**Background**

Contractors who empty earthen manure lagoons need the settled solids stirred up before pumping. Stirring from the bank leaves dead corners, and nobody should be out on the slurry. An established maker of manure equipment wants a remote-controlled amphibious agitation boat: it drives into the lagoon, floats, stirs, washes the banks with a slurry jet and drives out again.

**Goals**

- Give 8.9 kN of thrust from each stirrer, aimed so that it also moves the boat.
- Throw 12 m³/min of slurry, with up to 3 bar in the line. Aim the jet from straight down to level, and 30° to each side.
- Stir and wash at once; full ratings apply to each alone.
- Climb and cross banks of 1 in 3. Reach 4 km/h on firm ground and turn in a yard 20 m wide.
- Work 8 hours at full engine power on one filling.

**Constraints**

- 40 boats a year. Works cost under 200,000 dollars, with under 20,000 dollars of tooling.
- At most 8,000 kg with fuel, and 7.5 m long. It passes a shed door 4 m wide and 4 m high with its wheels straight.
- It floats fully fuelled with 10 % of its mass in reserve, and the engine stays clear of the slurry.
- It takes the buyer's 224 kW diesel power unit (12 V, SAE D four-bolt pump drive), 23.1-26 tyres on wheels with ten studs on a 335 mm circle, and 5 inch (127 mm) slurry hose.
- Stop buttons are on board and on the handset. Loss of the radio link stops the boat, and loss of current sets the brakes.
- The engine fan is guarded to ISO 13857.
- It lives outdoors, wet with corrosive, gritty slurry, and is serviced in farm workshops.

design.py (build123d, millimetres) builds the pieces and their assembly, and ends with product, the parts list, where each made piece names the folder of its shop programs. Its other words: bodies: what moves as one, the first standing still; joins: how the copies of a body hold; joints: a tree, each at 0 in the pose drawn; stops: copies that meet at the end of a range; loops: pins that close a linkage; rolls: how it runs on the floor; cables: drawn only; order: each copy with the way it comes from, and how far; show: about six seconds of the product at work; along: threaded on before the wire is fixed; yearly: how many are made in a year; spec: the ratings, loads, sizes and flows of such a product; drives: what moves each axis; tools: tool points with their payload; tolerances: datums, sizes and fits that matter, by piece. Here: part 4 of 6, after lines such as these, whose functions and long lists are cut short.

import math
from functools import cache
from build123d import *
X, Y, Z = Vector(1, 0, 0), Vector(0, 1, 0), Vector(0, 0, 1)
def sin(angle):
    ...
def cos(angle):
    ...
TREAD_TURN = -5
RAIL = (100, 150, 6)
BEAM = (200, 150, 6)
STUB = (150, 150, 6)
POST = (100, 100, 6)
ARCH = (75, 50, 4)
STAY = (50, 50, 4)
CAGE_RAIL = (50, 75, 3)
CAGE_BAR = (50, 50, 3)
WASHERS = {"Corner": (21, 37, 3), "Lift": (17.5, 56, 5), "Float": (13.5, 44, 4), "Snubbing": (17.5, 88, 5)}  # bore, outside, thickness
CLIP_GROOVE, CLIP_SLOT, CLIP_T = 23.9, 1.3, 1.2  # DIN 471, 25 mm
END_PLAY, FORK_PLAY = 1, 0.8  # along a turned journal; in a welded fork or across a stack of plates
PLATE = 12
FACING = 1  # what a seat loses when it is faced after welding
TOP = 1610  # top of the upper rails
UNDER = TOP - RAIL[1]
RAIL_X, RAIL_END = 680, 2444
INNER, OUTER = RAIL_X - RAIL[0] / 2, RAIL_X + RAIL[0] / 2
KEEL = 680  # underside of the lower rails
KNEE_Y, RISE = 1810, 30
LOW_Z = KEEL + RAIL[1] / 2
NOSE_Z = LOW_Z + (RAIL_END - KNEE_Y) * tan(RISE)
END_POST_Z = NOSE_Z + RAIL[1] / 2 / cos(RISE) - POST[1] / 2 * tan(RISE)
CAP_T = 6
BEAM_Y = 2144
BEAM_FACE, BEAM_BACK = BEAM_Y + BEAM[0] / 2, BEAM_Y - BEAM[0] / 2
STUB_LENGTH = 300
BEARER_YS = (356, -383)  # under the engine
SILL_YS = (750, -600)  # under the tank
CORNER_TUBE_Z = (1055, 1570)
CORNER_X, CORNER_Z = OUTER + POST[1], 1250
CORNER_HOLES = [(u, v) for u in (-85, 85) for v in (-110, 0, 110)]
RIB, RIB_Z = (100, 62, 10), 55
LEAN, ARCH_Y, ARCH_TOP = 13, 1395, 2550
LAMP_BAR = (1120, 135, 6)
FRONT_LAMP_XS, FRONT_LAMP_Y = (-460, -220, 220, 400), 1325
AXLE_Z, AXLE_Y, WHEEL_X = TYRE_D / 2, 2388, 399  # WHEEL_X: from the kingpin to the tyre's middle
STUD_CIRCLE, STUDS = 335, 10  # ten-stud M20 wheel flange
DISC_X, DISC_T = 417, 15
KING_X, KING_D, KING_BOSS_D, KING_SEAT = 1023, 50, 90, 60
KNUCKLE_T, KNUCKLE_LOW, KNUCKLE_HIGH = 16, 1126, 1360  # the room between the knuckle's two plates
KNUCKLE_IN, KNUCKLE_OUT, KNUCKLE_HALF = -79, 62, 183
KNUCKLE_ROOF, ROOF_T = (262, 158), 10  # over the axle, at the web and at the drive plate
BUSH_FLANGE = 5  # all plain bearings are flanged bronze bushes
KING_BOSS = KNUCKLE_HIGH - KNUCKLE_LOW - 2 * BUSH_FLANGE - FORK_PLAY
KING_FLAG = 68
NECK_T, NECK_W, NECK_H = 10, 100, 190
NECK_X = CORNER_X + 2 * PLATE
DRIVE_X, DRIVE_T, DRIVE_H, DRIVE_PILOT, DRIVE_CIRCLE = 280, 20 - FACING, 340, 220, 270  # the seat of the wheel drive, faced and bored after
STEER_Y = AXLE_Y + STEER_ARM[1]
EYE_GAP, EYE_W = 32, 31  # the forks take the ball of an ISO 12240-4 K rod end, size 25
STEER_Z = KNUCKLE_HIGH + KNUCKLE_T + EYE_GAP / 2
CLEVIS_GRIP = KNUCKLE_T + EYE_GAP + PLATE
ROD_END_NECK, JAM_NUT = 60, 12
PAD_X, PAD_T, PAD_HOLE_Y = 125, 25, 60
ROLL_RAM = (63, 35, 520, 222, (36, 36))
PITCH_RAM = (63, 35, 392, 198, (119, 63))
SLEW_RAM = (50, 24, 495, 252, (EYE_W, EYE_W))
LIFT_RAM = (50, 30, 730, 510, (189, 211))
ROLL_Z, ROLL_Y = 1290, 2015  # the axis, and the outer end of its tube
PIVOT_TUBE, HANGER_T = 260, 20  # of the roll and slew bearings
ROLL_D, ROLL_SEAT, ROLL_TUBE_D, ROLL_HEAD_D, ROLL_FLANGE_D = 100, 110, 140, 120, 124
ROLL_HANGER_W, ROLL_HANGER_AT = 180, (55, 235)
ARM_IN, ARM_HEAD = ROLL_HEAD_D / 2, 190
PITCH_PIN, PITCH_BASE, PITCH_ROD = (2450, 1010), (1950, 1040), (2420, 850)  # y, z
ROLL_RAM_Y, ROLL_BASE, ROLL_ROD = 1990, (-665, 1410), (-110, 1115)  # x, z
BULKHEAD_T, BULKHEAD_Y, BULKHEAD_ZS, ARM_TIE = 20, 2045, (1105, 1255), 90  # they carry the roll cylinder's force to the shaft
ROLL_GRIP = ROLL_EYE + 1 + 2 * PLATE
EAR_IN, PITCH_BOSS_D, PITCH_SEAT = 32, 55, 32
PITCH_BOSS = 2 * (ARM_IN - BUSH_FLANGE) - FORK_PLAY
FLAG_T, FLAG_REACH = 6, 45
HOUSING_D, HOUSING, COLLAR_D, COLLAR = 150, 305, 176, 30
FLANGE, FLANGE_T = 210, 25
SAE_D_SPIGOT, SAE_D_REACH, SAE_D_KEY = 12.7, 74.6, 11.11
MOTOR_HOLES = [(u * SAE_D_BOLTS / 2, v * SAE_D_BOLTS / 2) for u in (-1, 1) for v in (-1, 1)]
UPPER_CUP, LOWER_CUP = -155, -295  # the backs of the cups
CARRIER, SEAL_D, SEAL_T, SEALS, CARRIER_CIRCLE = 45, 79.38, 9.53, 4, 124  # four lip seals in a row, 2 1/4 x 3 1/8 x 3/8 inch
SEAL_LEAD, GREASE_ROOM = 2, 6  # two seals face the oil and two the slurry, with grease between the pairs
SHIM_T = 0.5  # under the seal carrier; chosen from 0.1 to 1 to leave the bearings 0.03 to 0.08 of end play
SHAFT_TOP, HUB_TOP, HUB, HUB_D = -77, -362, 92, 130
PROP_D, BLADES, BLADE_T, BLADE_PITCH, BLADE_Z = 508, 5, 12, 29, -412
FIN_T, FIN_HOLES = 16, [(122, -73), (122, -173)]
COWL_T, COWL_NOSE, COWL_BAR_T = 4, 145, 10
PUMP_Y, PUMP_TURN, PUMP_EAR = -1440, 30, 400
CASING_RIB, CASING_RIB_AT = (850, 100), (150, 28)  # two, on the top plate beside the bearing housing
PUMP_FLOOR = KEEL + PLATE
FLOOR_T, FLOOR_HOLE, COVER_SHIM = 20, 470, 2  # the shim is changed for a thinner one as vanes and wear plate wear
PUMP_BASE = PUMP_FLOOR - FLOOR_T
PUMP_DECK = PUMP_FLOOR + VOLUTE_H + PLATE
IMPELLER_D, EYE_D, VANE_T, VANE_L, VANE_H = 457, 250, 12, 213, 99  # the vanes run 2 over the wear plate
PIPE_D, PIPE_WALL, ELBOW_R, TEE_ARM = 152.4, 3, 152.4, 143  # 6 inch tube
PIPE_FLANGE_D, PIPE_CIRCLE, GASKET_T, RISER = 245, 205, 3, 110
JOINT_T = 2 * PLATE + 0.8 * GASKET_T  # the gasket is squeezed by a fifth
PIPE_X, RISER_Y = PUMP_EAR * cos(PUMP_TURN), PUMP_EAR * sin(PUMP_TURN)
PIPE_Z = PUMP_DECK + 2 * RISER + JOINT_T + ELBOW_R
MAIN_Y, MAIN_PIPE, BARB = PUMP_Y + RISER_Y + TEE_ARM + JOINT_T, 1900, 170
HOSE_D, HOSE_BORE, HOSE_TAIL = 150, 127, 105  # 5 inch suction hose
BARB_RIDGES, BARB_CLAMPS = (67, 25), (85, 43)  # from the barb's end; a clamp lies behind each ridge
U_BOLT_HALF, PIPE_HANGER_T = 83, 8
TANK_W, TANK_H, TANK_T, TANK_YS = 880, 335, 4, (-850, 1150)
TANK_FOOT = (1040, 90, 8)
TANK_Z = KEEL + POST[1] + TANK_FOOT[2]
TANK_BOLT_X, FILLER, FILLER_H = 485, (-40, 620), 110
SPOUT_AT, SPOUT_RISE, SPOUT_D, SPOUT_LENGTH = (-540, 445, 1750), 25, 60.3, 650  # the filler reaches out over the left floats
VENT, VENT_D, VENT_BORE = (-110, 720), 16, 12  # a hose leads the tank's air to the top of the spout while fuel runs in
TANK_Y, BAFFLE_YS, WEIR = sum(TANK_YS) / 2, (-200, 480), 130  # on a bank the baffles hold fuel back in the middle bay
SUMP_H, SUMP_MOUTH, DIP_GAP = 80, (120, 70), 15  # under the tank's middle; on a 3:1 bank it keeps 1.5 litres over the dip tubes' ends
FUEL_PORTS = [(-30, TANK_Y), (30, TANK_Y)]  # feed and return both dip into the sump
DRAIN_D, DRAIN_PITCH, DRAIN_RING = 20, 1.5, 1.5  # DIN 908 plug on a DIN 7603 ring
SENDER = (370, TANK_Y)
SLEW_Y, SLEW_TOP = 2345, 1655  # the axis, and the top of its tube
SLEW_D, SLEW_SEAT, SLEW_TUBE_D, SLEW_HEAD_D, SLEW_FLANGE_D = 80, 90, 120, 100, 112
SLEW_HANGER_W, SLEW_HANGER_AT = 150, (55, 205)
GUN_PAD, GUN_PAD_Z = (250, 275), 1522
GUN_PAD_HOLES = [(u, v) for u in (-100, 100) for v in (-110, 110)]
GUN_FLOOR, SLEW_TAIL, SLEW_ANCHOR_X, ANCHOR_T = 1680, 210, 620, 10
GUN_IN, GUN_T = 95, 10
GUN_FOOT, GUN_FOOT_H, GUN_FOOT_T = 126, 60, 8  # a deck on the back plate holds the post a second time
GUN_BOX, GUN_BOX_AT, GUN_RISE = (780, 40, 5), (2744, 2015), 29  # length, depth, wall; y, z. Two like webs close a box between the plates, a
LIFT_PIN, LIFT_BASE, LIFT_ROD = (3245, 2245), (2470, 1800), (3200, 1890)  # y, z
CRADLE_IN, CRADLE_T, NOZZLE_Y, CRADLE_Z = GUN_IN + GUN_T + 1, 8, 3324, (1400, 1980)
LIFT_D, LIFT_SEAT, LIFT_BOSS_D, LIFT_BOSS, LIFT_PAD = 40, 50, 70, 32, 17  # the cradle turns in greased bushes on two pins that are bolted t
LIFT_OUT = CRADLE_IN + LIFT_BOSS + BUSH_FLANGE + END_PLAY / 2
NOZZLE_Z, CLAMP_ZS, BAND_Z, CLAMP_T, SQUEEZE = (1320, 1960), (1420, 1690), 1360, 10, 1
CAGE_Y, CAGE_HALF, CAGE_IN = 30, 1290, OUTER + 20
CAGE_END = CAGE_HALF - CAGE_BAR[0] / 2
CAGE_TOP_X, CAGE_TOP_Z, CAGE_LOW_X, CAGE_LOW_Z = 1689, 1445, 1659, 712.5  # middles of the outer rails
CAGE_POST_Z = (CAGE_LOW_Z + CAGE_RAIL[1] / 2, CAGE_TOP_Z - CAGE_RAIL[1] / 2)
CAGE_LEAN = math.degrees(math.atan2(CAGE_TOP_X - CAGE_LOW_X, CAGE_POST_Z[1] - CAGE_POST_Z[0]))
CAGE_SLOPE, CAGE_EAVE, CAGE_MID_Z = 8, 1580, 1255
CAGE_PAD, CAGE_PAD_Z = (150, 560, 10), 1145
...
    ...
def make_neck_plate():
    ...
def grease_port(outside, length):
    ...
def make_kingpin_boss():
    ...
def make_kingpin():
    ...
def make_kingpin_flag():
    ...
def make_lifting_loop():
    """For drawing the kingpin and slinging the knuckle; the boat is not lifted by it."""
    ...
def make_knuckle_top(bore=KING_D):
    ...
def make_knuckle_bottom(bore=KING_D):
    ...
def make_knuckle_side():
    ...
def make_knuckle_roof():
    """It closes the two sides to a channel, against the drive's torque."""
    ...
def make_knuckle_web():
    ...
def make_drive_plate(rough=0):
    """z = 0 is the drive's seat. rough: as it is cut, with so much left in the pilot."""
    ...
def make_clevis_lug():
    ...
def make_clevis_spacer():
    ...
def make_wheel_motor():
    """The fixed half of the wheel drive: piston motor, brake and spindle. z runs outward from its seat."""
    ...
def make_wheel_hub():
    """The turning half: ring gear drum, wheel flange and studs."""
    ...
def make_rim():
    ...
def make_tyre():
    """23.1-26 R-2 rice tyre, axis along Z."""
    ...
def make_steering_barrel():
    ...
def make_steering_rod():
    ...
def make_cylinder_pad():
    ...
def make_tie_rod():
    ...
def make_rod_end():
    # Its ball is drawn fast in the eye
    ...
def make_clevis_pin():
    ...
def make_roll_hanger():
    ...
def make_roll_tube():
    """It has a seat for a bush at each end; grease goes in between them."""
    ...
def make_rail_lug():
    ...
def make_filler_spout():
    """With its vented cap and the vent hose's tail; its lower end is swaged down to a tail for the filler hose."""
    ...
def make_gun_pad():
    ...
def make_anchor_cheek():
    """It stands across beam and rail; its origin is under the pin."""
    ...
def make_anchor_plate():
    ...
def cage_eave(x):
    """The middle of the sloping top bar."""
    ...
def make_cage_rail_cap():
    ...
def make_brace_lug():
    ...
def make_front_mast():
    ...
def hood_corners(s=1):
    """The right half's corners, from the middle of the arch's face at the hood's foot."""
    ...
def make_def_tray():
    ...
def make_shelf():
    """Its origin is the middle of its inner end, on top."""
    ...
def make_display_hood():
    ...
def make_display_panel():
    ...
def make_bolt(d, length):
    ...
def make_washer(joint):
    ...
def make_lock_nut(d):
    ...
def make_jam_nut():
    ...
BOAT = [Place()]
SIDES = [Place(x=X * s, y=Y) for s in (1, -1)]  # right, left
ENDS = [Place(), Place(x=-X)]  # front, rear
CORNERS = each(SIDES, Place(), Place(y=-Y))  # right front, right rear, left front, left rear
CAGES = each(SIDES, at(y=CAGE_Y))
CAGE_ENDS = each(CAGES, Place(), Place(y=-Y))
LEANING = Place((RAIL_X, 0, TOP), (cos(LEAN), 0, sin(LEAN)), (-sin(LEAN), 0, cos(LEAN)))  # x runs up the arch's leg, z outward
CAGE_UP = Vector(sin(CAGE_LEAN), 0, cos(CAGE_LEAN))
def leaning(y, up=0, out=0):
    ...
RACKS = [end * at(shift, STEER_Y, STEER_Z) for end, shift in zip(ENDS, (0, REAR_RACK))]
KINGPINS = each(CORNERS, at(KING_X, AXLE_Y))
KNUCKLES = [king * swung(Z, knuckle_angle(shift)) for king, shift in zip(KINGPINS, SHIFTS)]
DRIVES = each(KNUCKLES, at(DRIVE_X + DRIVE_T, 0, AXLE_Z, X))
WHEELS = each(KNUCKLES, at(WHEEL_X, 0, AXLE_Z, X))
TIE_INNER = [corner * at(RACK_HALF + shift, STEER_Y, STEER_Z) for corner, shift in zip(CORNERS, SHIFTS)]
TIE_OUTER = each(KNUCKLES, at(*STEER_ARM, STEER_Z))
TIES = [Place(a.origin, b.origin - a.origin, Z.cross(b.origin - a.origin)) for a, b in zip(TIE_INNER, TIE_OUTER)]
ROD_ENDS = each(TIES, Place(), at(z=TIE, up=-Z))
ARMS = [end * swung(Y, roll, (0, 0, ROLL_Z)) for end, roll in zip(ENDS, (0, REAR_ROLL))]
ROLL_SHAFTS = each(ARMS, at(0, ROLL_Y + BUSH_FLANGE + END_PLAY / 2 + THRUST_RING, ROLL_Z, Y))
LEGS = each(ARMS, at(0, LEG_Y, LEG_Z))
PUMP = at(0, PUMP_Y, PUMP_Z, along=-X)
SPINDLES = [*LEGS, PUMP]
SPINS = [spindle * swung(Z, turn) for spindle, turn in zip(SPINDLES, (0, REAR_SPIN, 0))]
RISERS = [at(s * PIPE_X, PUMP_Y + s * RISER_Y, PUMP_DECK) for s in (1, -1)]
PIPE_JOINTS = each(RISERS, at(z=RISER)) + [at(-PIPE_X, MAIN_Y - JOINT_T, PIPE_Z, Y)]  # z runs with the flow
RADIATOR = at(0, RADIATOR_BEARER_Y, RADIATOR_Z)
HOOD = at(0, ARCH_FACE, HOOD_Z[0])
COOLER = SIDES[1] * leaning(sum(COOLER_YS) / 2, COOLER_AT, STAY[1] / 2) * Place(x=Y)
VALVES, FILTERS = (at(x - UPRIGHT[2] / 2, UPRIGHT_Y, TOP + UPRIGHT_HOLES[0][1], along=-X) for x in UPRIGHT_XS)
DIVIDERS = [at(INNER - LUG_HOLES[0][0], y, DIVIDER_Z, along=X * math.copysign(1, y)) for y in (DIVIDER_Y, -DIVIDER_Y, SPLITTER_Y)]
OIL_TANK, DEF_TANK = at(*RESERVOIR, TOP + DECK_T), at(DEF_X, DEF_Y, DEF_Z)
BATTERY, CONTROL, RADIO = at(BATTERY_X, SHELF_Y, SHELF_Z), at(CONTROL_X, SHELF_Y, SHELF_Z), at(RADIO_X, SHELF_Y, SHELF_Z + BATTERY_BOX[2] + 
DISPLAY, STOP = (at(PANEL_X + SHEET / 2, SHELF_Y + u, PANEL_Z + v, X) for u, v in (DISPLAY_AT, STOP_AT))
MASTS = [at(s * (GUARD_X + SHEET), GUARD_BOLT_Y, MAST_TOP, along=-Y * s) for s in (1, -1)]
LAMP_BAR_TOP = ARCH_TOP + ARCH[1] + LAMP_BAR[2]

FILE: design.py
FRONT_MAST = at(LAMP_BAR[0] / 2 - 15, FRONT_LAMP_Y, LAMP_BAR_TOP + 120, along=-Y)
AERIALS = each([MASTS[0], FRONT_MAST, MASTS[1]], at(0, -MAST_REACH, MAST_T))
REAR_LAMPS = [at(x, LAMP_Y, GUARD_TOP + SHEET) for x in LAMP_XS]
FRONT_LAMPS = [at(x, FRONT_LAMP_Y, LAMP_BAR_TOP, along=-X) for x in FRONT_LAMP_XS]
CAMERA, STUB_AERIAL = (at(x, LAMP_Y, GUARD_TOP + SHEET) for x in (0, STUB_AERIAL_X))
PUMPS = [at(0, ENGINE_FACE + k * PUMP_LENGTH, CRANK_Z) for k in range(3)]
MOUNTS = each([at(z=CRANK_Z - MOUNT_H - ENGINE_FOOT)], *ENGINE_FEET, *TAIL_FEET)
FLOAT_CORNERS = each(CAGE_ENDS, *[at(FLOAT_X + a * FLOAT_HOLE[0], FLOAT_L / 2 + b * FLOAT_HOLE[1], FLOAT_Z + FLOAT_LIP) for a in (1, -1) for b in (1, -1)])
BRACE_WAY = Vector(0, *BRACE_TOP) - Vector(0, *BRACE_FOOT)
TANK_TOP = TANK_Z + TANK_H + TANK_T
DRAIN = at(0, TANK_Y, TANK_Z - SUMP_H - PLATE, -Z)
SLEW_Z = GUN_FLOOR + EYE_GAP / 2
SLEW_PINS = [at(x, SLEW_Y - SLEW_TAIL, SLEW_Z) for x in (0, SLEW_ANCHOR_X)]


def ram(base, tip, pin, closed):
    """The places of a cylinder's barrel and rod, from pin to pin."""
    run = Vector(tip) - Vector(base)
    barrel = Place(base, run.cross(pin), run)
    return barrel, barrel * at(run.length - closed)


ROLL_RAMS = [ram(end.point((ROLL_BASE[0], ROLL_RAM_Y, ROLL_BASE[1])), arm.point((ROLL_ROD[0], ROLL_RAM_Y, ROLL_ROD[1])), end.y, ROLL_RAM[2]) for end, arm in zip(ENDS, ARMS)]
PITCH_RAMS = [ram(arm.point((0, *PITCH_BASE)), arm.point((0, *PITCH_ROD)), -arm.x, PITCH_RAM[2]) for arm in ARMS]
SLEW_RAMS = [ram(SLEW_PINS[1].origin, SLEW_PINS[0].origin, Z, SLEW_RAM[2])]
LIFT_RAMS = [ram((0, *LIFT_BASE), (0, *LIFT_ROD), -X, LIFT_RAM[2])]


def clips(pins, grip):
    return each(pins, at(z=-grip - FORK_PLAY - (CLIP_SLOT - CLIP_T) / 2, up=-Z))


def bushes(tubes, length):
    return each(tubes, at(z=length), at(up=-Z))


def through(frames, taps, grip):
    """The bolts that pass through grip into a unit's tapped holes."""
    return each(each(frames, *taps), at(z=grip))


PLACES = {
    # Frame
    "Upper rail": each(SIDES, at(RAIL_X, -RAIL_END, TOP - RAIL[1] / 2, along=Y)),
    "Lower rail": each(SIDES, at(RAIL_X, -KNEE_Y, LOW_Z, along=Y)),
    "Rising rail": each(CORNERS, at(RAIL_X, KNEE_Y, LOW_Z, (0, -sin(RISE), cos(RISE)), Y)),
    "End post": each(CORNERS, at(RAIL_X, RAIL_END - POST[1] / 2, END_POST_Z, Y, Z)),
    "Side post": each(SIDES, *[at(RAIL_X, y, KEEL + RAIL[1], Y, Z) for y in BEARER_YS]),
    "Outer side post": each(CAGE_ENDS, at(RAIL_X, CAGE_END, KEEL + RAIL[1], Y, Z)),
    "Corner tube": each(CORNERS, at(OUTER + POST[1] / 2, AXLE_Y, CORNER_TUBE_Z[0], X, Z)),
    "End beam": each(ENDS, at(-INNER, BEAM_Y, TOP - BEAM[1] / 2)),
    "Stub beam": each(ENDS, at(0, BEAM_BACK, TOP - STUB[1] / 2, along=-Y)),
    "Lower cross member": [at(-INNER, CAGE_Y + CAGE_END, KEEL + POST[1] / 2)],
    "Upper cross member": [at(-INNER, TAIL_Y, TOP - POST[1] / 2)],
    "Engine bearer": [at(-INNER, y, TOP - POST[1] / 2) for y in BEARER_YS],
    "Radiator bearer": [at(-INNER, RADIATOR_BEARER_Y, TOP - POST[1] / 2)],
    "Tank sill": [at(-INNER, y, KEEL + POST[1] / 2) for y in SILL_YS],
    "Rail cap": each(CORNERS, at(RAIL_X, RAIL_END + CAP_T / 2, TOP - RAIL[1] / 2)),
    "Nose cap": each(CORNERS, at(RAIL_X, RAIL_END + CAP_T / 2, NOSE_Z)),
    "Stub cap": each(ENDS, at(0, BEAM_BACK - STUB_LENGTH - CAP_T / 2, TOP - STUB[1] / 2)),
    "Gusset right": each(ENDS, at(INNER, BEAM_FACE, TOP)),
    "Gusset left": each(ENDS, at(-INNER, BEAM_FACE, TOP)),
    "Corner plate": each(CORNERS, lengthwise(CORNER_X + PLATE / 2, AXLE_Y, CORNER_Z)),
    "Corner rib": each(CORNERS, *[at(CORNER_X, AXLE_Y + s * POST[0] / 2, CORNER_Z + z, Y * s, -X) for s in (1, -1) for z in (RIB_Z, -RIB_Z)]),
    "Tie-down ring": [at(x, s * (RAIL_END + CAP_T), TOP - 30, along=X * s) for x in (RAIL_X, -RAIL_X) for s in (1, -1)],
    "Pump lug": each(SIDES, level(INNER, PUMP_Y, PUMP_FLOOR + PLATE / 2, -X)),
    "Switch bracket": each(CORNERS[:2], level(INNER, SWITCH_AT[1], SWITCH_AT[2] - PLATE / 2, -X)),
    "Divider lug": [level(INNER, divider.origin.Y, DIVIDER_Z + PLATE / 2, -X) for divider in DIVIDERS],
    "Cage pad": each(CAGE_ENDS, lengthwise(OUTER + CAGE_PAD[2] / 2, CAGE_END + 50, CAGE_PAD_Z)),
    "Arch leg": each(SIDES, leaning(ARCH_Y)),
    "Arch bar": [at(-ARCH_HALF, ARCH_Y, ARCH_TOP + ARCH[1] / 2)],
    "Lamp bar": [level(0, LAMP_BAR_Y, LAMP_BAR_TOP - LAMP_BAR[2] / 2)],
    "Front mast": [FRONT_MAST],
    "Cooler post": each(SIDES[1:], *[leaning(y) for y in COOLER_YS]),
    "Cover post": [leaning(COVER_POST_Y)],
    "Post cap": each([SIDES[1] * leaning(y, COOLER_POST) for y in COOLER_YS] + [leaning(COVER_POST_Y, COVER_POST)], lengthwise(SHEET / 2)),
    "Arch cap": each(SIDES, at(ARCH_HALF + SHEET / 2, ARCH_Y, ARCH_TOP + ARCH[1] / 2, Y, Z)),
    "Shelf post": [at(RAIL_X, SHELF_Y + v, TOP, Y, Z) for v in (-120, 120)],
    "Tray post": [at(-RAIL_X, DEF_Y + v, TOP, Y, Z) for v in (-130, 130)],
    "Upright": [lengthwise(x, UPRIGHT_Y, TOP) for x in UPRIGHT_XS],
    "Upright rib": [at(x + s * UPRIGHT[2] / 2, UPRIGHT_Y, TOP, along=X * s) for x, s in zip(UPRIGHT_XS, (1, -1))],
    "Spout bracket": [at(-RAIL_X, SPOUT_AT[1], TOP)],
    "Filler spout": [SPOUT],
    "Reservoir deck": [level(*RESERVOIR, TOP + DECK_T / 2)],
    "Pipe hanger": [at(-PIPE_X, BEARER_YS[0] + POST[0] / 2, PIPE_Z + PIPE_D / 2)],
    "Cylinder pad": each(ENDS, *[level(x, STEER_Y, UNDER - PAD_T / 2) for x in (-PAD_X, PAD_X)]),
    "Roll hanger": each(ENDS, *[at(0, ROLL_Y - s, ROLL_Z) for s in ROLL_HANGER_AT]),
    "Roll tube": each(ENDS, at(0, ROLL_Y - PIVOT_TUBE, ROLL_Z, Y)),
    "Rail lug": each(ENDS[::-1], *[at(ROLL_BASE[0], ROLL_RAM_Y + s * (ROLL_GRIP - PLATE) / 2, ROLL_BASE[1]) for s in (1, -1)]),
    "Gun pad": [at(0, BEAM_FACE + PLATE / 2, GUN_PAD_Z)],
    "Anchor cheek": [at(SLEW_ANCHOR_X, SLEW_Y - SLEW_TAIL + v, TOP) for v in (-28, 28)],
    "Brace lug": each(SIDES, lengthwise(GUARD_X - BRACE_T / 2, *BRACE_FOOT)),
    "Anchor plate": [level(SLEW_ANCHOR_X, SLEW_Y - SLEW_TAIL, GUN_FLOOR - KNUCKLE_T / 2)],
    "Anchor spacer": [SLEW_PINS[1] * level()],
    "Anchor lug": [SLEW_PINS[1] * level(z=(EYE_GAP + PLATE) / 2)],
    "Exhaust fluid tray": [DEF_TANK],
    "Shelf": [at(SHELF_XS[0], SHELF_Y, SHELF_Z)],
    "Display hood": [at(PANEL_X, SHELF_Y, SHELF_Z)],
    "Display panel": [lengthwise(PANEL_X, SHELF_Y, SHELF_Z)],
    # Kingpin brackets, knuckles and wheels
    "Bracket plate": each(CORNERS, lengthwise(NECK_X - PLATE / 2, AXLE_Y, CORNER_Z)),
    "Neck cheek": each(CORNERS, *[at(NECK_X, AXLE_Y + s * (NECK_W - NECK_T) / 2, CORNER_Z) for s in (1, -1)]),
    "Neck plate": each(CORNERS, *[level(NECK_X, AXLE_Y, CORNER_Z + s * (NECK_H / 2 - NECK_T)) for s in (1, -1)]),
    "Bracket rib": each(CORNERS, *[at(NECK_X, AXLE_Y + s * NECK_W / 2, CORNER_Z + z, Y * s, X) for s in (1, -1) for z in (RIB_Z, -RIB_Z)]),

    "Kingpin boss": each(KINGPINS, at(z=KNUCKLE_LOW + BUSH_FLANGE + FORK_PLAY / 2, along=Y)),
    "Corner bolt": each(CORNERS, *[at(CORNER_X - WASHERS["Corner"][2], AXLE_Y + u, CORNER_Z + v, -X) for u, v in CORNER_HOLES]),
    "Knuckle top": each(KNUCKLES, level(z=KNUCKLE_HIGH + KNUCKLE_T / 2)),
    "Knuckle bottom": each(KNUCKLES, level(z=KNUCKLE_LOW - KNUCKLE_T / 2)),
    "Knuckle side": each(KNUCKLES, *[at(0, s * (KNUCKLE_HALF - KNUCKLE_T / 2), AXLE_Z) for s in (1, -1)]),
    "Knuckle roof": each(KNUCKLES, at((KNUCKLE_OUT + DRIVE_X) / 2, 0, AXLE_Z + sum(KNUCKLE_ROOF) / 2, Y, (cos(ROOF_SLOPE), 0, -sin(ROOF_SLOPE)))),
    "Knuckle web": each(KNUCKLES, lengthwise(KNUCKLE_OUT - PLATE / 2, 0, (KNUCKLE_LOW + KNUCKLE_HIGH) / 2)),
    "Drive plate": DRIVES,
    "Steering spacer": each(TIE_OUTER, level(along=Vector(cos(35), sin(35)))),
    "Steering lug": each(TIE_OUTER, level(z=(EYE_GAP + PLATE) / 2, along=Vector(cos(35), sin(35)))),
    "Kingpin": each(KNUCKLES, at(z=KNUCKLE_HIGH + KNUCKLE_T + PLATE)),
    "Kingpin flag": each(KNUCKLES, level(z=KNUCKLE_HIGH + KNUCKLE_T + PLATE / 2, along=Y)),
    "Lifting loop": each(KNUCKLES, at(z=KNUCKLE_HIGH + KNUCKLE_T + PLATE)),
    "Keeper bolt": each(KNUCKLES, at(0, KING_FLAG, KNUCKLE_HIGH + KNUCKLE_T + PLATE)),
    "Wheel motor": DRIVES,
    "Wheel hub": DRIVES,
    "Drive bolt": through(DRIVES, DRIVE_TAPS, DRIVE_T),
    "Rim": WHEELS,
    "Tyre": [Place(wheel.origin, wheel.z * math.copysign(1, wheel.z.X), -Y) * swung(Z, TREAD_TURN) for wheel in WHEELS],
    "Wheel nut": each(WHEELS, *[at(u, v, DISC_X + DISC_T - WHEEL_X) for u, v in ring(STUD_CIRCLE, STUDS)]),
    # Steering
    "Steering barrel": each(ENDS, at(0, STEER_Y, STEER_Z)),
    "Steering rod": RACKS,
    "Steering bolt": each(each(ENDS, at(0, STEER_Y, STEER_Z)), *STEER_BOLTS),
    "Tie rod": each(TIES, at(z=ROD_END_NECK)),
    "Rod end": ROD_ENDS,
    "Jam nut": each(ROD_ENDS, at(z=ROD_END_NECK, up=-Z)),
    "Inner tie pin": each(TIE_INNER, at(z=CLEVIS_GRIP / 2)),
    "Outer tie pin": each(TIE_OUTER, at(z=EYE_GAP / 2 + PLATE)),
    # Gimbals
    "Roll shaft": ROLL_SHAFTS,
    "Thrust ring": ROLL_SHAFTS,
    "Roll washer": each(ARMS, at(0, ROLL_Y - PIVOT_TUBE - BUSH_FLANGE - END_PLAY / 2 - PLATE / 2, ROLL_Z)),
    "Roll bolt": each(ARMS, at(0, ROLL_Y - PIVOT_TUBE - BUSH_FLANGE - END_PLAY / 2 - PLATE, ROLL_Z, -Y)),
    "Arm plate": each(ARMS, *[lengthwise(s * (ARM_IN + PLATE / 2), *PITCH_PIN) for s in (1, -1)]),
    "Arm web": each(ARMS, at(0, 2305, 1172, X, (0, cos(39), -sin(39)))),
    "Arm bulkhead": each(ARMS, at(0, BULKHEAD_Y, ROLL_Z)),
    "Arm tie": each(ARMS, level(0, BULKHEAD_Y - (BULKHEAD_T + ARM_TIE) / 2, BULKHEAD_ZS[0] + BULKHEAD_T)),
    "Roll lug": each(ARMS, *[at(ROLL_ROD[0], ROLL_RAM_Y + s * (ROLL_GRIP - PLATE) / 2, ROLL_ROD[1]) for s in (1, -1)]),
    "Roll barrel": [r[0] for r in ROLL_RAMS],
    "Roll rod": [r[1] for r in ROLL_RAMS],
    "Roll base pin": each(ENDS, at(ROLL_BASE[0], ROLL_RAM_Y - ROLL_GRIP / 2, ROLL_BASE[1], -Y)),
    "Roll rod pin": each(ARMS, at(ROLL_ROD[0], ROLL_RAM_Y + ROLL_GRIP / 2, ROLL_ROD[1], Y)),
    "Pitch barrel": [r[0] for r in PITCH_RAMS],
    "Pitch rod": [r[1] for r in PITCH_RAMS],
    "Arm pin": [arm * at(ARM_IN + PLATE + FLAG_T, *point, X, way) for arm in ARMS for point, way in ((PITCH_PIN, -Y), (PITCH_BASE, Y))],
    "Ear pin": each(ARMS, at(EAR_IN + PLATE + FLAG_T, *PITCH_ROD, X, Y)),
    "Housing ear": each(ARMS, *[lengthwise(s * (EAR_IN + PLATE / 2), *PITCH_PIN) for s in (1, -1)]),
    "Pitch boss": each(ARMS, at(-PITCH_BOSS / 2, *PITCH_PIN, X, Z)),
    "Cowl fin": each(LEGS, lengthwise()),
    "Cowl face": LEGS,
    "Cowl roof": LEGS,
    "Cowl bar": each(LEGS, *[lengthwise(s * (FIN_T + COWL_BAR_T) / 2) for s in (1, -1)]),
    "Cowl bolt": each(LEGS, *[at(FIN_T / 2 + COWL_BAR_T, y, z, X) for y, z in FIN_HOLES]),
    # Spindles
    "Bearing housing": SPINDLES,
    "Motor flange": each(SPINDLES, level(z=(FACING - FLANGE_T) / 2)),
    "Oil plug": each(each(SPINDLES, *OIL_PORTS), at(z=-0.5)),
    "Seal nipple": each(SPINDLES, GREASE_INLET),
    "Grease plug": each(SPINDLES, GREASE_CROSS * at(z=-0.5)),
    "Upper cup": each(SPINDLES, at(z=UPPER_CUP, up=-Z)),
    "Lower cup": each(SPINDLES, at(z=LOWER_CUP)),
    "Bearing cone": each(SPINS, at(z=UPPER_CUP, up=-Z), at(z=LOWER_CUP)),
    "Seal carrier": SPINDLES,
    "Shim": each(SPINDLES, level(z=-HOUSING - SHIM_T / 2)),
    "Carrier O-ring": each(SPINDLES, at(z=RING_Z)),
    "Motor O-ring": each(SPINDLES, at(z=(PILOT_FLOOR - SAE_D_SPIGOT) / 2)),
    "Lip seal": each(SPINDLES, *[at(z=GREASE_Z + s * (GREASE_ROOM / 2 + k * SEAL_T), up=Z * s) for s, k in ((-1, 1), (-1, 0), (1, 0), (1, 1))]),
    "Carrier screw": each(SPINDLES, *[at(u, v, -HOUSING - CARRIER, -Z) for u, v in CARRIER_HOLES]),
    "Spindle shaft": SPINS,
    "Coupling key": SPINS,
    "Hub key": SPINS,
    "Coupling": SPINS,
    "Motor case": SPINDLES,
    "Motor shaft": SPINS,
    "Motor bolt": each(SPINDLES, *[at(u, v, FLANGE_T) for u, v in MOTOR_HOLES]),
    "Hub": SPINS,
    "Hub grub screw": each(each(SPINS, *PULLER_TAPS), at(z=-0.5)),
    "Hub washer": each(SPINS, level(z=HUB_TOP - HUB - PLATE / 2)),
    "Hub bolt": each(SPINS, at(z=HUB_TOP - HUB - PLATE, up=-Z)),
    "Blade": each(SPINS[:2], *[swung(Z, 360 * k / BLADES) * at(z=BLADE_Z) * swung(X, BLADE_PITCH) for k in range(BLADES)]),
    # Slurry pump, pipe and tank
    "Impeller disc": [PUMP * level(z=HUB_TOP - PLATE / 2 - 4)],
    "Impeller vane": each([PUMP], *[swung(Z, 360 * k / BLADES) * at(0, -HUB_D / 2 - VANE_T / 2, HUB_TOP - PLATE - 4) for k in range(BLADES)]),  # swept back for a clockwise turn, as the volutes widen
    "Back vane": each([PUMP], *[swung(Z, 360 * k / BLADES) * at(z=HUB_TOP - 4) for k in range(BLADES)]),
    "Casing bottom": [level(0, PUMP_Y, PUMP_FLOOR - FLOOR_T / 2)],
    "Volute wall": [at(0, PUMP_Y, PUMP_FLOOR) * swung(Z, PUMP_TURN + turn) for turn in (0, 180)],
    "Casing top": [level(0, PUMP_Y, PUMP_DECK - PLATE / 2)],
    "Casing rib": [lengthwise(s * CASING_RIB_AT[0], PUMP_Y + s * CASING_RIB_AT[1], PUMP_DECK) for s in (1, -1)],
    "Pump foot": [level(0, PUMP_Y, PUMP_DECK + PLATE / 2)],
    "Foot bolt": [at(u, PUMP_Y + v, PUMP_DECK + PLATE) for u, v in FOOT_HOLES],
    "Suction shim": [level(0, PUMP_Y, PUMP_BASE - COVER_SHIM / 2)],
    "Suction cover": [level(0, PUMP_Y, PUMP_BASE - COVER_SHIM - PLATE / 2)],
    "Wear plate": [level(0, PUMP_Y, PUMP_BASE - COVER_SHIM + FLOOR_T / 2)],
    "Suction bolt": [at(u, PUMP_Y + v, PUMP_BASE - COVER_SHIM - PLATE, -Z) for u, v in SUCTION_HOLES],
    "Pump bolt": [at(u, PUMP_Y + v, PUMP_BASE, -Z) for u, v in PUMP_BOLTS],
    "Casing riser": each(RISERS, at(up=X, along=Z)),
    "Casing flange": each(PIPE_JOINTS[:2], level(z=PLATE / 2)),
    "Pipe gasket": each(PIPE_JOINTS, level(z=JOINT_T / 2)),
    "Manifold flange": each(PIPE_JOINTS[:2], level(z=JOINT_T - PLATE / 2)),
    "Manifold riser": each(RISERS, at(z=RISER + JOINT_T, up=X, along=Z)),
    "Elbow": [riser * at(z=2 * RISER + JOINT_T, along=way) for riser, way in zip(RISERS, (-X, Y))],
    "Link pipe": [at(-PIPE_X, PUMP_Y - RISER_Y + ELBOW_R, PIPE_Z, along=Y)],
    "Tee": [at(-PIPE_X, PUMP_Y + RISER_Y, PIPE_Z)],
    "Cross pipe": [at(TEE_ARM - PIPE_X, PUMP_Y + RISER_Y, PIPE_Z)],
    "Tee flange": [PIPE_JOINTS[2] * level(z=PLATE / 2)],
    "Main flange": [PIPE_JOINTS[2] * level(z=JOINT_T - PLATE / 2)],
    "Main pipe": [at(-PIPE_X, MAIN_Y, PIPE_Z, along=Y)],
    "Hose barb": [at(-PIPE_X, MAIN_Y + MAIN_PIPE, PIPE_Z, Y)],
    "Hose tail": [at(-PIPE_X, MAIN_Y + MAIN_PIPE + BARB - HOSE_TAIL, PIPE_Z, Y)],
    "Barb clamp": [at(-PIPE_X, MAIN_Y + MAIN_PIPE + BARB - s, PIPE_Z, Y, Z) for s in BARB_CLAMPS],
    "Flange bolt": each(PIPE_JOINTS, *[at(u, v, 0, -Z) for u, v in PIPE_HOLES]),
    "U-bolt": [at(-PIPE_X, BEARER_YS[0] + POST[0] / 2 + U_BOLT_Y, PIPE_Z)],
    "U-bolt nut": [at(x - PIPE_X, BEARER_YS[0] + POST[0] / 2 + U_BOLT_Y, PIPE_Z + PIPE_D / 2 + PIPE_HANGER_T) for x in (-U_BOLT_HALF, U_BOLT_HALF)],
    "Tank trough": [at(0, TANK_YS[0], TANK_Z, along=Y)],
    "Tank baffle": [at(0, y, TANK_Z) for y in BAFFLE_YS],
    "Tank end": [at(0, y, TANK_Z) for y in (TANK_YS[0] + 10, TANK_YS[1] - 10)],
    "Tank lid": [level(0, TANK_Y, TANK_TOP - TANK_T / 2)],
    "Tank sump": [at(0, TANK_Y, TANK_Z, Y, -Z)],
    "Sump floor": [level(0, TANK_Y, TANK_Z - SUMP_H - PLATE / 2)],
    "Drain ring": [DRAIN],
    "Drain screw": [DRAIN * at(z=DRAIN_RING)],
    "Tank foot": [level(0, y, TANK_Z - TANK_FOOT[2] / 2) for y in SILL_YS],
    "Filler flange": [at(*FILLER, TANK_TOP), at(*SENDER, TANK_TOP)],
    "Fuel sender": [at(*SENDER, TANK_TOP + 4)],
    "Filler neck": [at(*FILLER, TANK_TOP + 4)],
    "Fuel port": [at(x, y, TANK_TOP) for x, y in FUEL_PORTS],
    "Vent port": [at(*VENT, TANK_TOP)],
    "Tank bolt": [at(x, y, TANK_Z) for y in SILL_YS for x in (-TANK_BOLT_X, TANK_BOLT_X)],
    # Gun
    "Slew plate": [at(0, BEAM_FACE + 1.5 * PLATE, GUN_PAD_Z)],
    "Slew hanger": [level(0, SLEW_Y, SLEW_TOP - s, -X) for s in SLEW_HANGER_AT],
    "Slew tube": [at(0, SLEW_Y, SLEW_TOP - PIVOT_TUBE)],
    "Gun bolt": [at(u, BEAM_FACE + 2 * PLATE, GUN_PAD_Z + v, Y) for u, v in GUN_PAD_HOLES],
    "Slew post": [at(0, SLEW_Y, SLEW_TOP + BUSH_FLANGE + END_PLAY / 2)],
    "Slew washer": [level(0, SLEW_Y, SLEW_TOP - PIVOT_TUBE - BUSH_FLANGE - END_PLAY / 2 - PLATE / 2)],
    "Slew bolt": [at(0, SLEW_Y, SLEW_TOP - PIVOT_TUBE - BUSH_FLANGE - END_PLAY / 2 - PLATE, -Z)],
    "Gun base": [level(0, SLEW_Y, GUN_FLOOR - KNUCKLE_T / 2)],
    "Gun plate": [lengthwise(s * (GUN_IN + GUN_T / 2), SLEW_Y, GUN_FLOOR) for s in (1, -1)],
    "Gun web": [at(0, *GUN_BOX_AT, (0, -s * sin(GUN_RISE), s * cos(GUN_RISE))) for s in (1, -1)],
    "Gun back": [at(0, SLEW_Y - (GUN_FOOT - GUN_FOOT_T) / 2, GUN_FLOOR)],
    "Gun deck": [level(0, SLEW_Y, GUN_FLOOR + GUN_FOOT_H + GUN_FOOT_T / 2)],
    "Slew spacer": [SLEW_PINS[0] * level(along=Y)],
    "Slew lug": [SLEW_PINS[0] * level(z=(EYE_GAP + PLATE) / 2, along=Y)],
    "Slew barrel": [r[0] for r in SLEW_RAMS],
    "Slew rod": [r[1] for r in SLEW_RAMS],
    "Slew rod pin": [SLEW_PINS[0] * at(z=EYE_GAP / 2 + PLATE)],
    "Slew base pin": [SLEW_PINS[1] * at(z=EYE_GAP / 2 + PLATE)],
    "Cradle": [at(0, *LIFT_PIN)],
    "Hose mouth": [at(0, NOZZLE_Y, NOZZLE_Z[0])],
    "Hose liner": [at(0, NOZZLE_Y, NOZZLE_Z[0], X, Z)],
    "Mouth clamp": [at(0, NOZZLE_Y, BAND_Z, along=-Y)],
    "Clamp bar": [at(0, NOZZLE_Y + HOSE_D / 2 + CRADLE_T + CLAMP_T / 2, z) for z in CLAMP_ZS],
    "Hose clamp": [at(0, NOZZLE_Y + (PIPE_D - HOSE_D) / 2 + SQUEEZE, z, Y) for z in CLAMP_ZS],
    "Clamp nut": [at(x, NOZZLE_Y + HOSE_D / 2 + CRADLE_T + CLAMP_T, z, Y) for z in CLAMP_ZS for x in (-U_BOLT_HALF, U_BOLT_HALF)],
    "Lift pad": each(SIDES, at(GUN_IN, *LIFT_PIN, -X)),
    "Lift boss": each(SIDES, at(CRADLE_IN, *LIFT_PIN, X, Z)),
    "Lift pin": each(SIDES, at(GUN_IN, *LIFT_PIN, X)),
    "Lift washer": each(SIDES, at(LIFT_OUT, *LIFT_PIN, X)),
    "Lift bolt": each(SIDES, at(LIFT_OUT + WASHERS["Lift"][2], *LIFT_PIN, X)),
    "Lift barrel": [r[0] for r in LIFT_RAMS],
    "Lift rod": [r[1] for r in LIFT_RAMS],
    "Lift base pin": [at(GUN_IN + GUN_T, *LIFT_BASE, X)],
    "Lift rod pin": [at(CRADLE_IN + CRADLE_T, *LIFT_ROD, X)],
    # Cages
    "Cage bottom rail": each(CAGES, at(CAGE_LOW_X, -CAGE_HALF, CAGE_LOW_Z, along=Y)),
    "Cage top rail": each(CAGES, at(CAGE_TOP_X, -CAGE_HALF, CAGE_TOP_Z, along=Y)),
    "Cage rail cap": each(CAGE_ENDS, at(CAGE_LOW_X, CAGE_HALF + SHEET / 2, CAGE_LOW_Z)),
    "Cage rail bung": each(CAGE_ENDS, at(CAGE_TOP_X, CAGE_HALF - SHEET / 2, CAGE_TOP_Z)),
    "Bottom bar cap": each(CAGE_ENDS, lengthwise(CAGE_IN - SHEET / 2, CAGE_END, CAGE_LOW_Z)),
    "Top bar cap": each(CAGE_ENDS, lengthwise(CAGE_IN - SHEET / 2, CAGE_END, CAGE_EAVE)),
    "Grab cap": each(CAGE_ENDS, level(GRAB_X, GRAB_Y, CAGE_TOP_Z + CAGE_RAIL[1] / 2 + GRAB_H + SHEET / 2)),
    "Cage inner rail": each(CAGES, at(CAGE_IN + CAGE_RAIL[0] / 2, CAGE_RAIL[0] - CAGE_HALF, CAGE_LOW_Z, along=Y)),
    "Cage bottom bar": each(CAGE_ENDS, at(CAGE_IN, CAGE_END, CAGE_LOW_Z)),
    "Cage corner post": each(CAGE_ENDS, at(CAGE_LOW_X, CAGE_END, CAGE_POST_Z[0], (cos(CAGE_LEAN), 0, -sin(CAGE_LEAN)), CAGE_UP)),
    "Cage inner post": each(CAGE_ENDS, at(CAGE_IN + CAGE_BAR[0] / 2, CAGE_END, CAGE_POST_Z[0], X, Z)),
    "Cage middle bar": each(CAGE_ENDS, at(CAGE_IN + CAGE_BAR[0], CAGE_END, CAGE_MID_Z)),
    "Cage top bar": each(CAGE_ENDS, at(CAGE_IN, CAGE_END, CAGE_EAVE, (sin(CAGE_SLOPE), 0, cos(CAGE_SLOPE)))),
    "Cage centre post": each(CAGES, at(CAGE_IN + CAGE_BAR[0] / 2, 0, CAGE_POST_Z[0], X, Z)),
    "Cage foot": each(CAGE_ENDS, lengthwise(CAGE_IN - CAGE_PAD[2] / 2, CAGE_END + 50, CAGE_PAD_Z)),
    "Float tab": each(CAGE_ENDS, *[at(FLOAT_X + s * FLOAT_HOLE[0], FLOAT_L / 2 + FLOAT_HOLE[1], FLOAT_Z - FLOAT_LIP - TAB_T / 2, Y, X * s) for s in (1, -1)]),
    "Inner seat": each(CAGES, level(FLOAT_X - FLOAT_HOLE[0], 0, FLOAT_Z - FLOAT_LIP - TAB_T / 2, -Y)),
    "Outer seat": each(CAGES, level(FLOAT_X + FLOAT_HOLE[0], 0, FLOAT_Z - FLOAT_LIP - TAB_T / 2, Y)),
    "Ladder": each(CAGES, at(CAGE_LOW_X + LADDER_OUT / cos(CAGE_LEAN), 0, CAGE_POST_Z[0] + 0.15, CAGE_UP, Y)),
    "Grab post": each(CAGE_ENDS, at(GRAB_X, GRAB_Y, CAGE_TOP_Z + CAGE_RAIL[1] / 2, X, Z)),
    "Fender right": [at(s * CAGE_IN, CAGE_Y + s * CAGE_HALF, CAGE_EAVE, along=X * s) for s in (1, -1)],
    "Fender left": [at(s * CAGE_IN, CAGE_Y - s * CAGE_HALF, CAGE_EAVE, along=-X * s) for s in (1, -1)],
    "Fender bolt": each(CAGE_ENDS, *[at(x, CAGE_HALF + FENDER_T, cage_eave(x), Y) for x in FENDER_BOLT_XS]),
    "Lower float": each(CAGE_ENDS, at(FLOAT_X, FLOAT_L / 2, FLOAT_Z, -Z)),
    "Upper float": each(CAGE_ENDS, at(FLOAT_X, FLOAT_L / 2, FLOAT_Z)),
    "Float washer": FLOAT_CORNERS,
    "Float crush tube": each(FLOAT_CORNERS, at(up=X, along=-Z)),
    "Float bolt": each(FLOAT_CORNERS, at(z=WASHERS["Float"][2])),
    "Cage bolt": each(CAGE_ENDS, *[at(CAGE_IN, CAGE_END + 50 + u, CAGE_PAD_Z + v, X) for u, v in CAGE_PAD_HOLES]),
    # Power plant
    "Engine": [at(z=CRANK_Z)],
    "Exhaust treatment": [at(z=CRANK_Z)],
    "Air cleaner": [at(z=CRANK_Z)],
    "Belt guard": [at(z=CRANK_Z)],
    "Engine mount": MOUNTS,
    "Mount sleeve": MOUNTS,
    "Rebound cushion": each(MOUNTS, at(z=MOUNT_H + ENGINE_FOOT)),
    "Snubbing washer": each(MOUNTS, at(z=MOUNT_STACK)),
    "Engine bolt": each(MOUNTS, at(z=MOUNT_STACK + WASHERS["Snubbing"][2])),
    "Propeller pump": PUMPS[:1],
    "Travel pump": PUMPS[1:2],
    "Auxiliary pump": PUMPS[2:],
    "Pad bolt": through(PUMPS[:2], PAD_TAPS, FLANGE_T) + through(PUMPS[2:], PAD_TAPS[1::2], FLANGE_T),
    "Tail bracket": [at(z=CRANK_Z)],
    "Tail bolt": through(PUMPS[2:], PAD_TAPS[::2], FLANGE_T + ENGINE_FOOT),
    "Radiator stand": [RADIATOR],
    "Stand bolt": [at(x, RADIATOR_BEARER_Y, TOP + STAND_T) for x in (-STAND_BOLT_X, STAND_BOLT_X)],
    "Radiator": [RADIATOR],
    "Radiator bolt": through(BOAT, RADIATOR_TAPS, STAND_T),
    "Fan guard wrap": FAN_GUARDS,
    "Fan guard face": each(FAN_GUARDS, lengthwise(FAN_GUARD_YS[1] - FAN_GUARD_YS[0] + SHEET / 2)),
    "Fan guard bolt": through(BOAT, FAN_GUARD_TAPS, SHEET),
    "Radiator brace": each(SIDES, at(GUARD_X + BRACE_T / 2, *BRACE_FOOT, X.cross(BRACE_WAY), BRACE_WAY)),
    "Brace bolt": through(BOAT, BRACE_TAPS, BRACE_T),
    "Brace foot bolt": each(SIDES, at(GUARD_X + BRACE_T, *BRACE_FOOT, X)),
    "Guard side right": [RADIATOR],
    "Guard side left": [RADIATOR],
    "Guard top": [RADIATOR],
    "Guard chin": [RADIATOR],
    "Grille stile": [at(s * GRILLE_IN, GUARD_YS[0] - SHEET, sum(GRILLE_Z) / 2, Y, Z * s) for s in (1, -1)],
    "Louvre": [at(0, GUARD_YS[0] - 2 * SHEET, GRILLE_Z[0] + 78 + k * SLAT_STEP) for k in range(SLATS)],
    "Grille rail": [at(0, GUARD_YS[0] - 2 * SHEET, z - s, Z * s, X * s) for z, s in zip(GRILLE_Z, (-1, 1))],
    "Grille bolt": each(SIDES, *[at(GRILLE_BOLT_X, GUARD_YS[0] - 2 * SHEET, z, -Y) for z in GRILLE_BOLT_ZS]),
    "Mast": MASTS,
    "Guard bolt": [tap * at(z=SHEET + MAST_T * (tap.origin.Z >= GUARD_BOLT_ZS[2])) for tap in GUARD_TAPS],
    "Hood front": [HOOD],
    "Hood cheek right": [HOOD],
    "Hood cheek left": [HOOD],
    "Hood bolt": each(SIDES, *[at(*leaning(ARCH_FACE + SHEET, s).origin, Y) for s in HOOD_BOLT_AT]),
    "Cheek bolt": through([HOOD], hood_corners()["bolts"], SHEET),  # for hose clips, which are left off
    "Side cover": [leaning(ARCH_Y, 0, (ARCH[1] + SHEET) / 2) * Place(z=X, x=LEANING.own(Y))],
    "Cover bolt": [leaning(y, s, ARCH[1] / 2 + SHEET) for y in (ARCH_Y, COVER_POST_Y) for s in COVER_BOLT_AT],
    "Oil cooler": [COOLER],
    "Cooler bolt": through([COOLER], COOLER_TAPS, STAY[1]),
    "Oil filters": [FILTERS],
    "Valve bank": [VALVES],
    "Upright bolt": through([FILTERS, VALVES], UPRIGHT_TAPS, UPRIGHT[2]),
    "Flow divider": DIVIDERS,
    "Divider bolt": through(DIVIDERS, DIVIDER_TAPS, PLATE),
    "Oil reservoir": [OIL_TANK],
    "Reservoir bolt": through([OIL_TANK], RESERVOIR_TAPS, DECK_T),
    "Exhaust fluid tank": [DEF_TANK],
    "Tray bolt": through([DEF_TANK], DEF_TAPS[:4], DEF_T),
    "Tank cover wrap": [at(DEF_SIDE, DEF_Y, DEF_Z)],
    "Tank cover side": [lengthwise(DEF_SIDE - SHEET / 2, DEF_Y, DEF_Z)],
    "Tank cover bolt": through([DEF_TANK], DEF_TAPS[4:], SHEET),
    # Electrics
    "Radio box": [RADIO],
    "Radio bolt": through([RADIO], RADIO_TAPS, LID_WALL),
    "Battery box": [BATTERY],
    "Battery isolator": [BATTERY],
    "Battery": [BATTERY * at(z=BATTERY_FLOOR)],
    "Battery lid": [BATTERY * at(z=BATTERY_BOX[2])],
    "Battery lid bolt": through([BATTERY], BATTERY_TAPS, 8),
    "Control box": [CONTROL],
    "Shelf bolt": through([BATTERY, CONTROL], BOX_TAPS, SHELF_T),
    "Relay board": [CONTROL * at(*BOARD_AT, BOX_FLOOR + BOSS_H)],
    "Board screw": through([CONTROL], BOARD_TAPS, BOARD[2]),
    "Machine controller": [CONTROL * at(*CONTROLLER_AT, BOX_FLOOR + BOSS_H)],
    "Controller screw": through([CONTROL], CONTROLLER_TAPS, 8),
    "Control box lid": [CONTROL * at(z=CONTROL_BOX[2])],
    "Lid screw": through([CONTROL], LID_TAPS, 8),
    "Engine display": [DISPLAY],
    "Display bolt": through([DISPLAY], DISPLAY_TAPS, SHEET),
    "Emergency stop button": [STOP],
    "Stop contacts": [STOP],
    "Level switch": each(CORNERS[:2], at(*SWITCH_AT)),
    "Work lamp": REAR_LAMPS + FRONT_LAMPS,
    "Lamp lens": REAR_LAMPS + FRONT_LAMPS,
    "Lamp nut": behind(REAR_LAMPS, SHEET) + behind(FRONT_LAMPS, LAMP_BAR[2]),
    "Camera": [CAMERA],
    "Camera nut": behind([CAMERA], SHEET),
    "Satellite receiver": AERIALS[:2],
    "Whip aerial": AERIALS[2:],
    "Stub aerial": [STUB_AERIAL],
    "Aerial nut": behind(AERIALS, MAST_T) + behind([STUB_AERIAL], SHEET),
}
PLACES["Kingpin bush"] = bushes(PLACES["Kingpin boss"], KING_BOSS)
PLACES["Roll bush"] = bushes(PLACES["Roll tube"], PIVOT_TUBE)
PLACES["Slew bush"] = bushes(PLACES["Slew tube"], PIVOT_TUBE)
PLACES["Pitch bush"] = bushes(PLACES["Pitch boss"], PITCH_BOSS)

PLACES["Lift bush"] = each(PLACES["Lift boss"], at(z=LIFT_BOSS))
SLEEVES = {"Kingpin boss": (KING_BOSS_D, KING_BOSS), "Roll tube": (ROLL_TUBE_D, PIVOT_TUBE), "Slew tube": (SLEW_TUBE_D, PIVOT_TUBE), "Lift boss": (LIFT_BOSS_D, LIFT_BOSS),
           "Pitch boss": (PITCH_BOSS_D, PITCH_BOSS)}
PLACES["Grease nipple"] = [place for name, sizes in SLEEVES.items() for place in each(PLACES[name], grease_port(*sizes))]
for pin in ("Arm", "Ear"):
    PLACES[f"{pin} flag"] = each(PLACES[f"{pin} pin"], level(z=-FLAG_T / 2))
    PLACES[f"{pin} flag bolt"] = each(PLACES[f"{pin} pin"], at(FLAG_REACH))

# Through bolts with nuts: thread, length, grip
BOLTED = {
    "Corner": (20, 55, 2 * PLATE + 2 * WASHERS["Corner"][2]),
    "Cowl": (12, 55, FIN_T + 2 * COWL_BAR_T),
    "Motor": (20, 80, 2 * FLANGE_T - FACING),
    "Pump": (16, 60, FLOOR_T + PLATE),
    "Flange": (12, 45, JOINT_T),
    "Tank": (12, 130, TANK_FOOT[2] + POST[1]),
    "Gun": (16, 50, 2 * PLATE),
    "Fender": (10, 70, FENDER_T + CAGE_BAR[0]),
    "Float": (12, 100, WASHERS["Float"][2] + 2 * FLOAT_LIP + TAB_T),
    "Brace foot": (10, 30, 2 * BRACE_T),
    "Cage": (16, 45, 2 * CAGE_PAD[2]),
    "Engine": (16, 220, WASHERS["Snubbing"][2] + MOUNT_STACK + POST[1]),
    "Stand": (12, 130, STAND_T + POST[1]),
    "Grille": (6, 16, 2 * SHEET),
    "Hood": (10, 100, SHEET + ARCH[0]),
    "Cheek": (8, 16, SHEET),
    "Cover": (10, 70, SHEET + ARCH[1]),
}
for name, (_, _, grip) in BOLTED.items():
    PLACES[f"{name} nut"] = behind(PLACES[f"{name} bolt"], grip)
PLACES["Corner washer"] = each(PLACES["Corner bolt"] + PLACES["Corner nut"], at(z=-WASHERS["Corner"][2]))

for name in ("Engine", "Tank", "Stand", "Hood", "Cover", "Fender"):
    PLACES[f"{name} crush tube"] = each(PLACES[f"{name} nut"], at(up=X, along=-Z))
PLACES["Cooler crush tube"] = each(PLACES["Cooler bolt"], at(up=X, along=-Z))

# Bolts in tapped holes: thread, length
SCREWED = {
    "Keeper bolt": (12, 25), "Drive bolt": (16, 40), "Steering bolt": (16, 40), "Roll bolt": (20, 45), "Slew bolt": (20, 45), "Hub bolt": (20, 45),
    "Arm flag bolt": (8, 16), "Ear flag bolt": (8, 16), "Brace bolt": (10, 25), "Foot bolt": (12, 25), "Suction bolt": (12, 30), "Battery lid bolt": (6, 20),
    "Pad bolt": (20, 50), "Radiator bolt": (12, 25), "Guard bolt": (8, 25), "Cooler bolt": (10, 70), "Upright bolt": (10, 25), "Divider bolt": (16, 40),
    "Reservoir bolt": (10, 30), "Tray bolt": (8, 16), "Tank cover bolt": (8, 16), "Radio bolt": (8, 16), "Shelf bolt": (8, 16), "Display bolt": (6, 12),
    "Lift bolt": (16, 70), "Tail bolt": (20, 65), "Fan guard bolt": (8, 16),
}

# Pins with circlips: grip
PINNED = {
    "Inner tie": CLEVIS_GRIP, "Outer tie": CLEVIS_GRIP, "Slew rod": CLEVIS_GRIP, "Slew base": CLEVIS_GRIP, "Roll base": ROLL_GRIP, "Roll rod": ROLL_GRIP,
    "Lift base": 2 * (GUN_IN + GUN_T), "Lift rod": 2 * (CRADLE_IN + CRADLE_T),
}
for name, grip in PINNED.items():
    PLACES[f"{name} clip"] = clips(PLACES[f"{name} pin"], grip)
for name in ("Lift base", "Lift rod"):
    PLACES[f"{name} clip"] += clips(each(PLACES[f"{name} pin"], at(up=-Z)), 0)


def copies(piece, shape):
    return [place * shape for place in PLACES[piece]]


if __name__ == "__main__":
    assembly = Compound(children=[
        *copies("Upper rail", make_upper_rail()),  # Upper rail
        *copies("Lower rail", make_lower_rail()),  # Lower rail
        *copies("Rising rail", make_rising_rail()),  # Rising rail
        *copies("End post", make_end_post()),  # End post
        *copies("Side post", make_side_post()),  # Side post
        *copies("Outer side post", make_side_post()),  # Outer side post
        *copies("Corner tube", make_corner_tube()),  # Corner tube
        *copies("End beam", make_end_beam()),  # End beam
        *copies("Stub beam", make_stub_beam()),  # Stub beam
        *copies("Lower cross member", make_cross_member()),  # Lower cross member
        *copies("Upper cross member", make_upper_cross_member()),  # Upper cross member
        *copies("Engine bearer", make_engine_bearer()),  # Engine bearer
        *copies("Radiator bearer", make_radiator_bearer()),  # Radiator bearer
        *copies("Tank sill", make_tank_sill()),  # Tank sill
        *copies("Rail cap", make_rail_cap()),  # Rail cap
        *copies("Nose cap", make_nose_cap()),  # Nose cap
        *copies("Stub cap", make_stub_cap()),  # Stub cap
        *copies("Gusset right", make_gusset_right()),  # Gusset right
        *copies("Gusset left", make_gusset_left()),  # Gusset left
        *copies("Corner plate", make_corner_plate()),  # Corner plate
        *copies("Corner rib", make_corner_rib()),  # Corner rib
        *copies("Tie-down ring", make_tie_down_ring()),  # Tie-down ring
        *copies("Pump lug", make_mounting_lug()),  # Pump lug
        *copies("Switch bracket", make_switch_bracket()),  # Switch bracket
        *copies("Divider lug", make_mounting_lug()),  # Divider lug
        *copies("Cage pad", make_cage_pad()),  # Cage pad
        *copies("Arch leg", make_arch_leg()),  # Arch leg
        *copies("Arch bar", make_arch_bar()),  # Arch bar
        *copies("Lamp bar", make_lamp_bar()),  # Lamp bar
        *copies("Front mast", make_front_mast()),  # Front mast
        *copies("Cooler post", make_cooler_post()),  # Cooler post
        *copies("Cover post", make_cover_post()),  # Cover post
        *copies("Post cap", make_post_cap()),  # Post cap
        *copies("Arch cap", make_cage_rail_cap()),  # Arch cap
        *copies("Shelf post", make_shelf_post()),  # Shelf post
        *copies("Tray post", make_tray_post()),  # Tray post
        *copies("Upright", make_upright()),  # Upright
        *copies("Upright rib", make_upright_rib()),  # Upright rib
        *copies("Spout bracket", make_spout_bracket()),  # Spout bracket
        *copies("Filler spout", make_filler_spout()),  # Filler spout
        *copies("Reservoir deck", make_reservoir_deck()),  # Reservoir deck
        *copies("Pipe hanger", make_pipe_hanger()),  # Pipe hanger
        *copies("Cylinder pad", make_cylinder_pad()),  # Cylinder pad
        *copies("Roll hanger", make_roll_hanger()),  # Roll hanger
        *copies("Roll tube", make_roll_tube()),  # Roll tube
        *copies("Rail lug", make_rail_lug()),  # Rail lug
        *copies("Gun pad", make_gun_pad()),  # Gun pad
        *copies("Anchor cheek", make_anchor_cheek()),  # Anchor cheek
        *copies("Brace lug", make_brace_lug()),  # Brace lug
        *copies("Anchor plate", make_anchor_plate()),  # Anchor plate
        *copies("Anchor spacer", make_clevis_spacer()),  # Anchor spacer
        *copies("Anchor lug", make_clevis_lug()),  # Anchor lug
        *copies("Exhaust fluid tray", make_def_tray()),  # Exhaust fluid tray
        *copies("Shelf", make_shelf()),  # Shelf
        *copies("Display hood", make_display_hood()),  # Display hood
        *copies("Display panel", make_display_panel()),  # Display panel
        *copies("Bracket plate", make_corner_plate()),  # Bracket plate
        *copies("Neck cheek", make_neck_cheek()),  # Neck cheek
        *copies("Neck plate", make_neck_plate()),  # Neck plate
        *copies("Bracket rib", make_corner_rib()),  # Bracket rib
        *copies("Kingpin boss", make_kingpin_boss()),  # Kingpin boss
        *copies("Corner bolt", make_bolt(*BOLTED["Corner"][:2])),  # Corner bolt
        *copies("Corner washer", make_washer("Corner")),  # Corner washer
        *copies("Knuckle top", make_knuckle_top()),  # Knuckle top
        *copies("Knuckle bottom", make_knuckle_bottom()),  # Knuckle bottom
        *copies("Knuckle side", make_knuckle_side()),  # Knuckle side
        *copies("Knuckle roof", make_knuckle_roof()),  # Knuckle roof
        *copies("Knuckle web", make_knuckle_web()),  # Knuckle web
        *copies("Drive plate", make_drive_plate()),  # Drive plate
        *copies("Steering spacer", make_clevis_spacer()),  # Steering spacer
        *copies("Steering lug", make_clevis_lug()),  # Steering lug
        *copies("Kingpin", make_kingpin()),  # Kingpin
        *copies("Kingpin flag", make_kingpin_flag()),  # Kingpin flag
        *copies("Lifting loop", make_lifting_loop()),  # Lifting loop
        *copies("Keeper bolt", make_bolt(*SCREWED["Keeper bolt"])),  # Keeper bolt
        *copies("Wheel motor", make_wheel_motor()),  # Wheel motor
        *copies("Wheel hub", make_wheel_hub()),  # Wheel hub
        *copies("Drive bolt", make_bolt(*SCREWED["Drive bolt"])),  # Drive bolt
        *copies("Rim", make_rim()),  # Rim
        *copies("Tyre", make_tyre()),  # Tyre
        *copies("Wheel nut", make_lock_nut(20)),  # Wheel nut
        *copies("Steering barrel", make_steering_barrel()),  # Steering barrel
        *copies("Steering rod", make_steering_rod()),  # Steering rod
        *copies("Steering bolt", make_bolt(*SCREWED["Steering bolt"])),  # Steering bolt
        *copies("Tie rod", make_tie_rod()),  # Tie rod
        *copies("Rod end", make_rod_end()),  # Rod end
        *copies("Jam nut", make_jam_nut()),  # Jam nut
        *copies("Inner tie pin", make_clevis_pin()),  # Inner tie pin
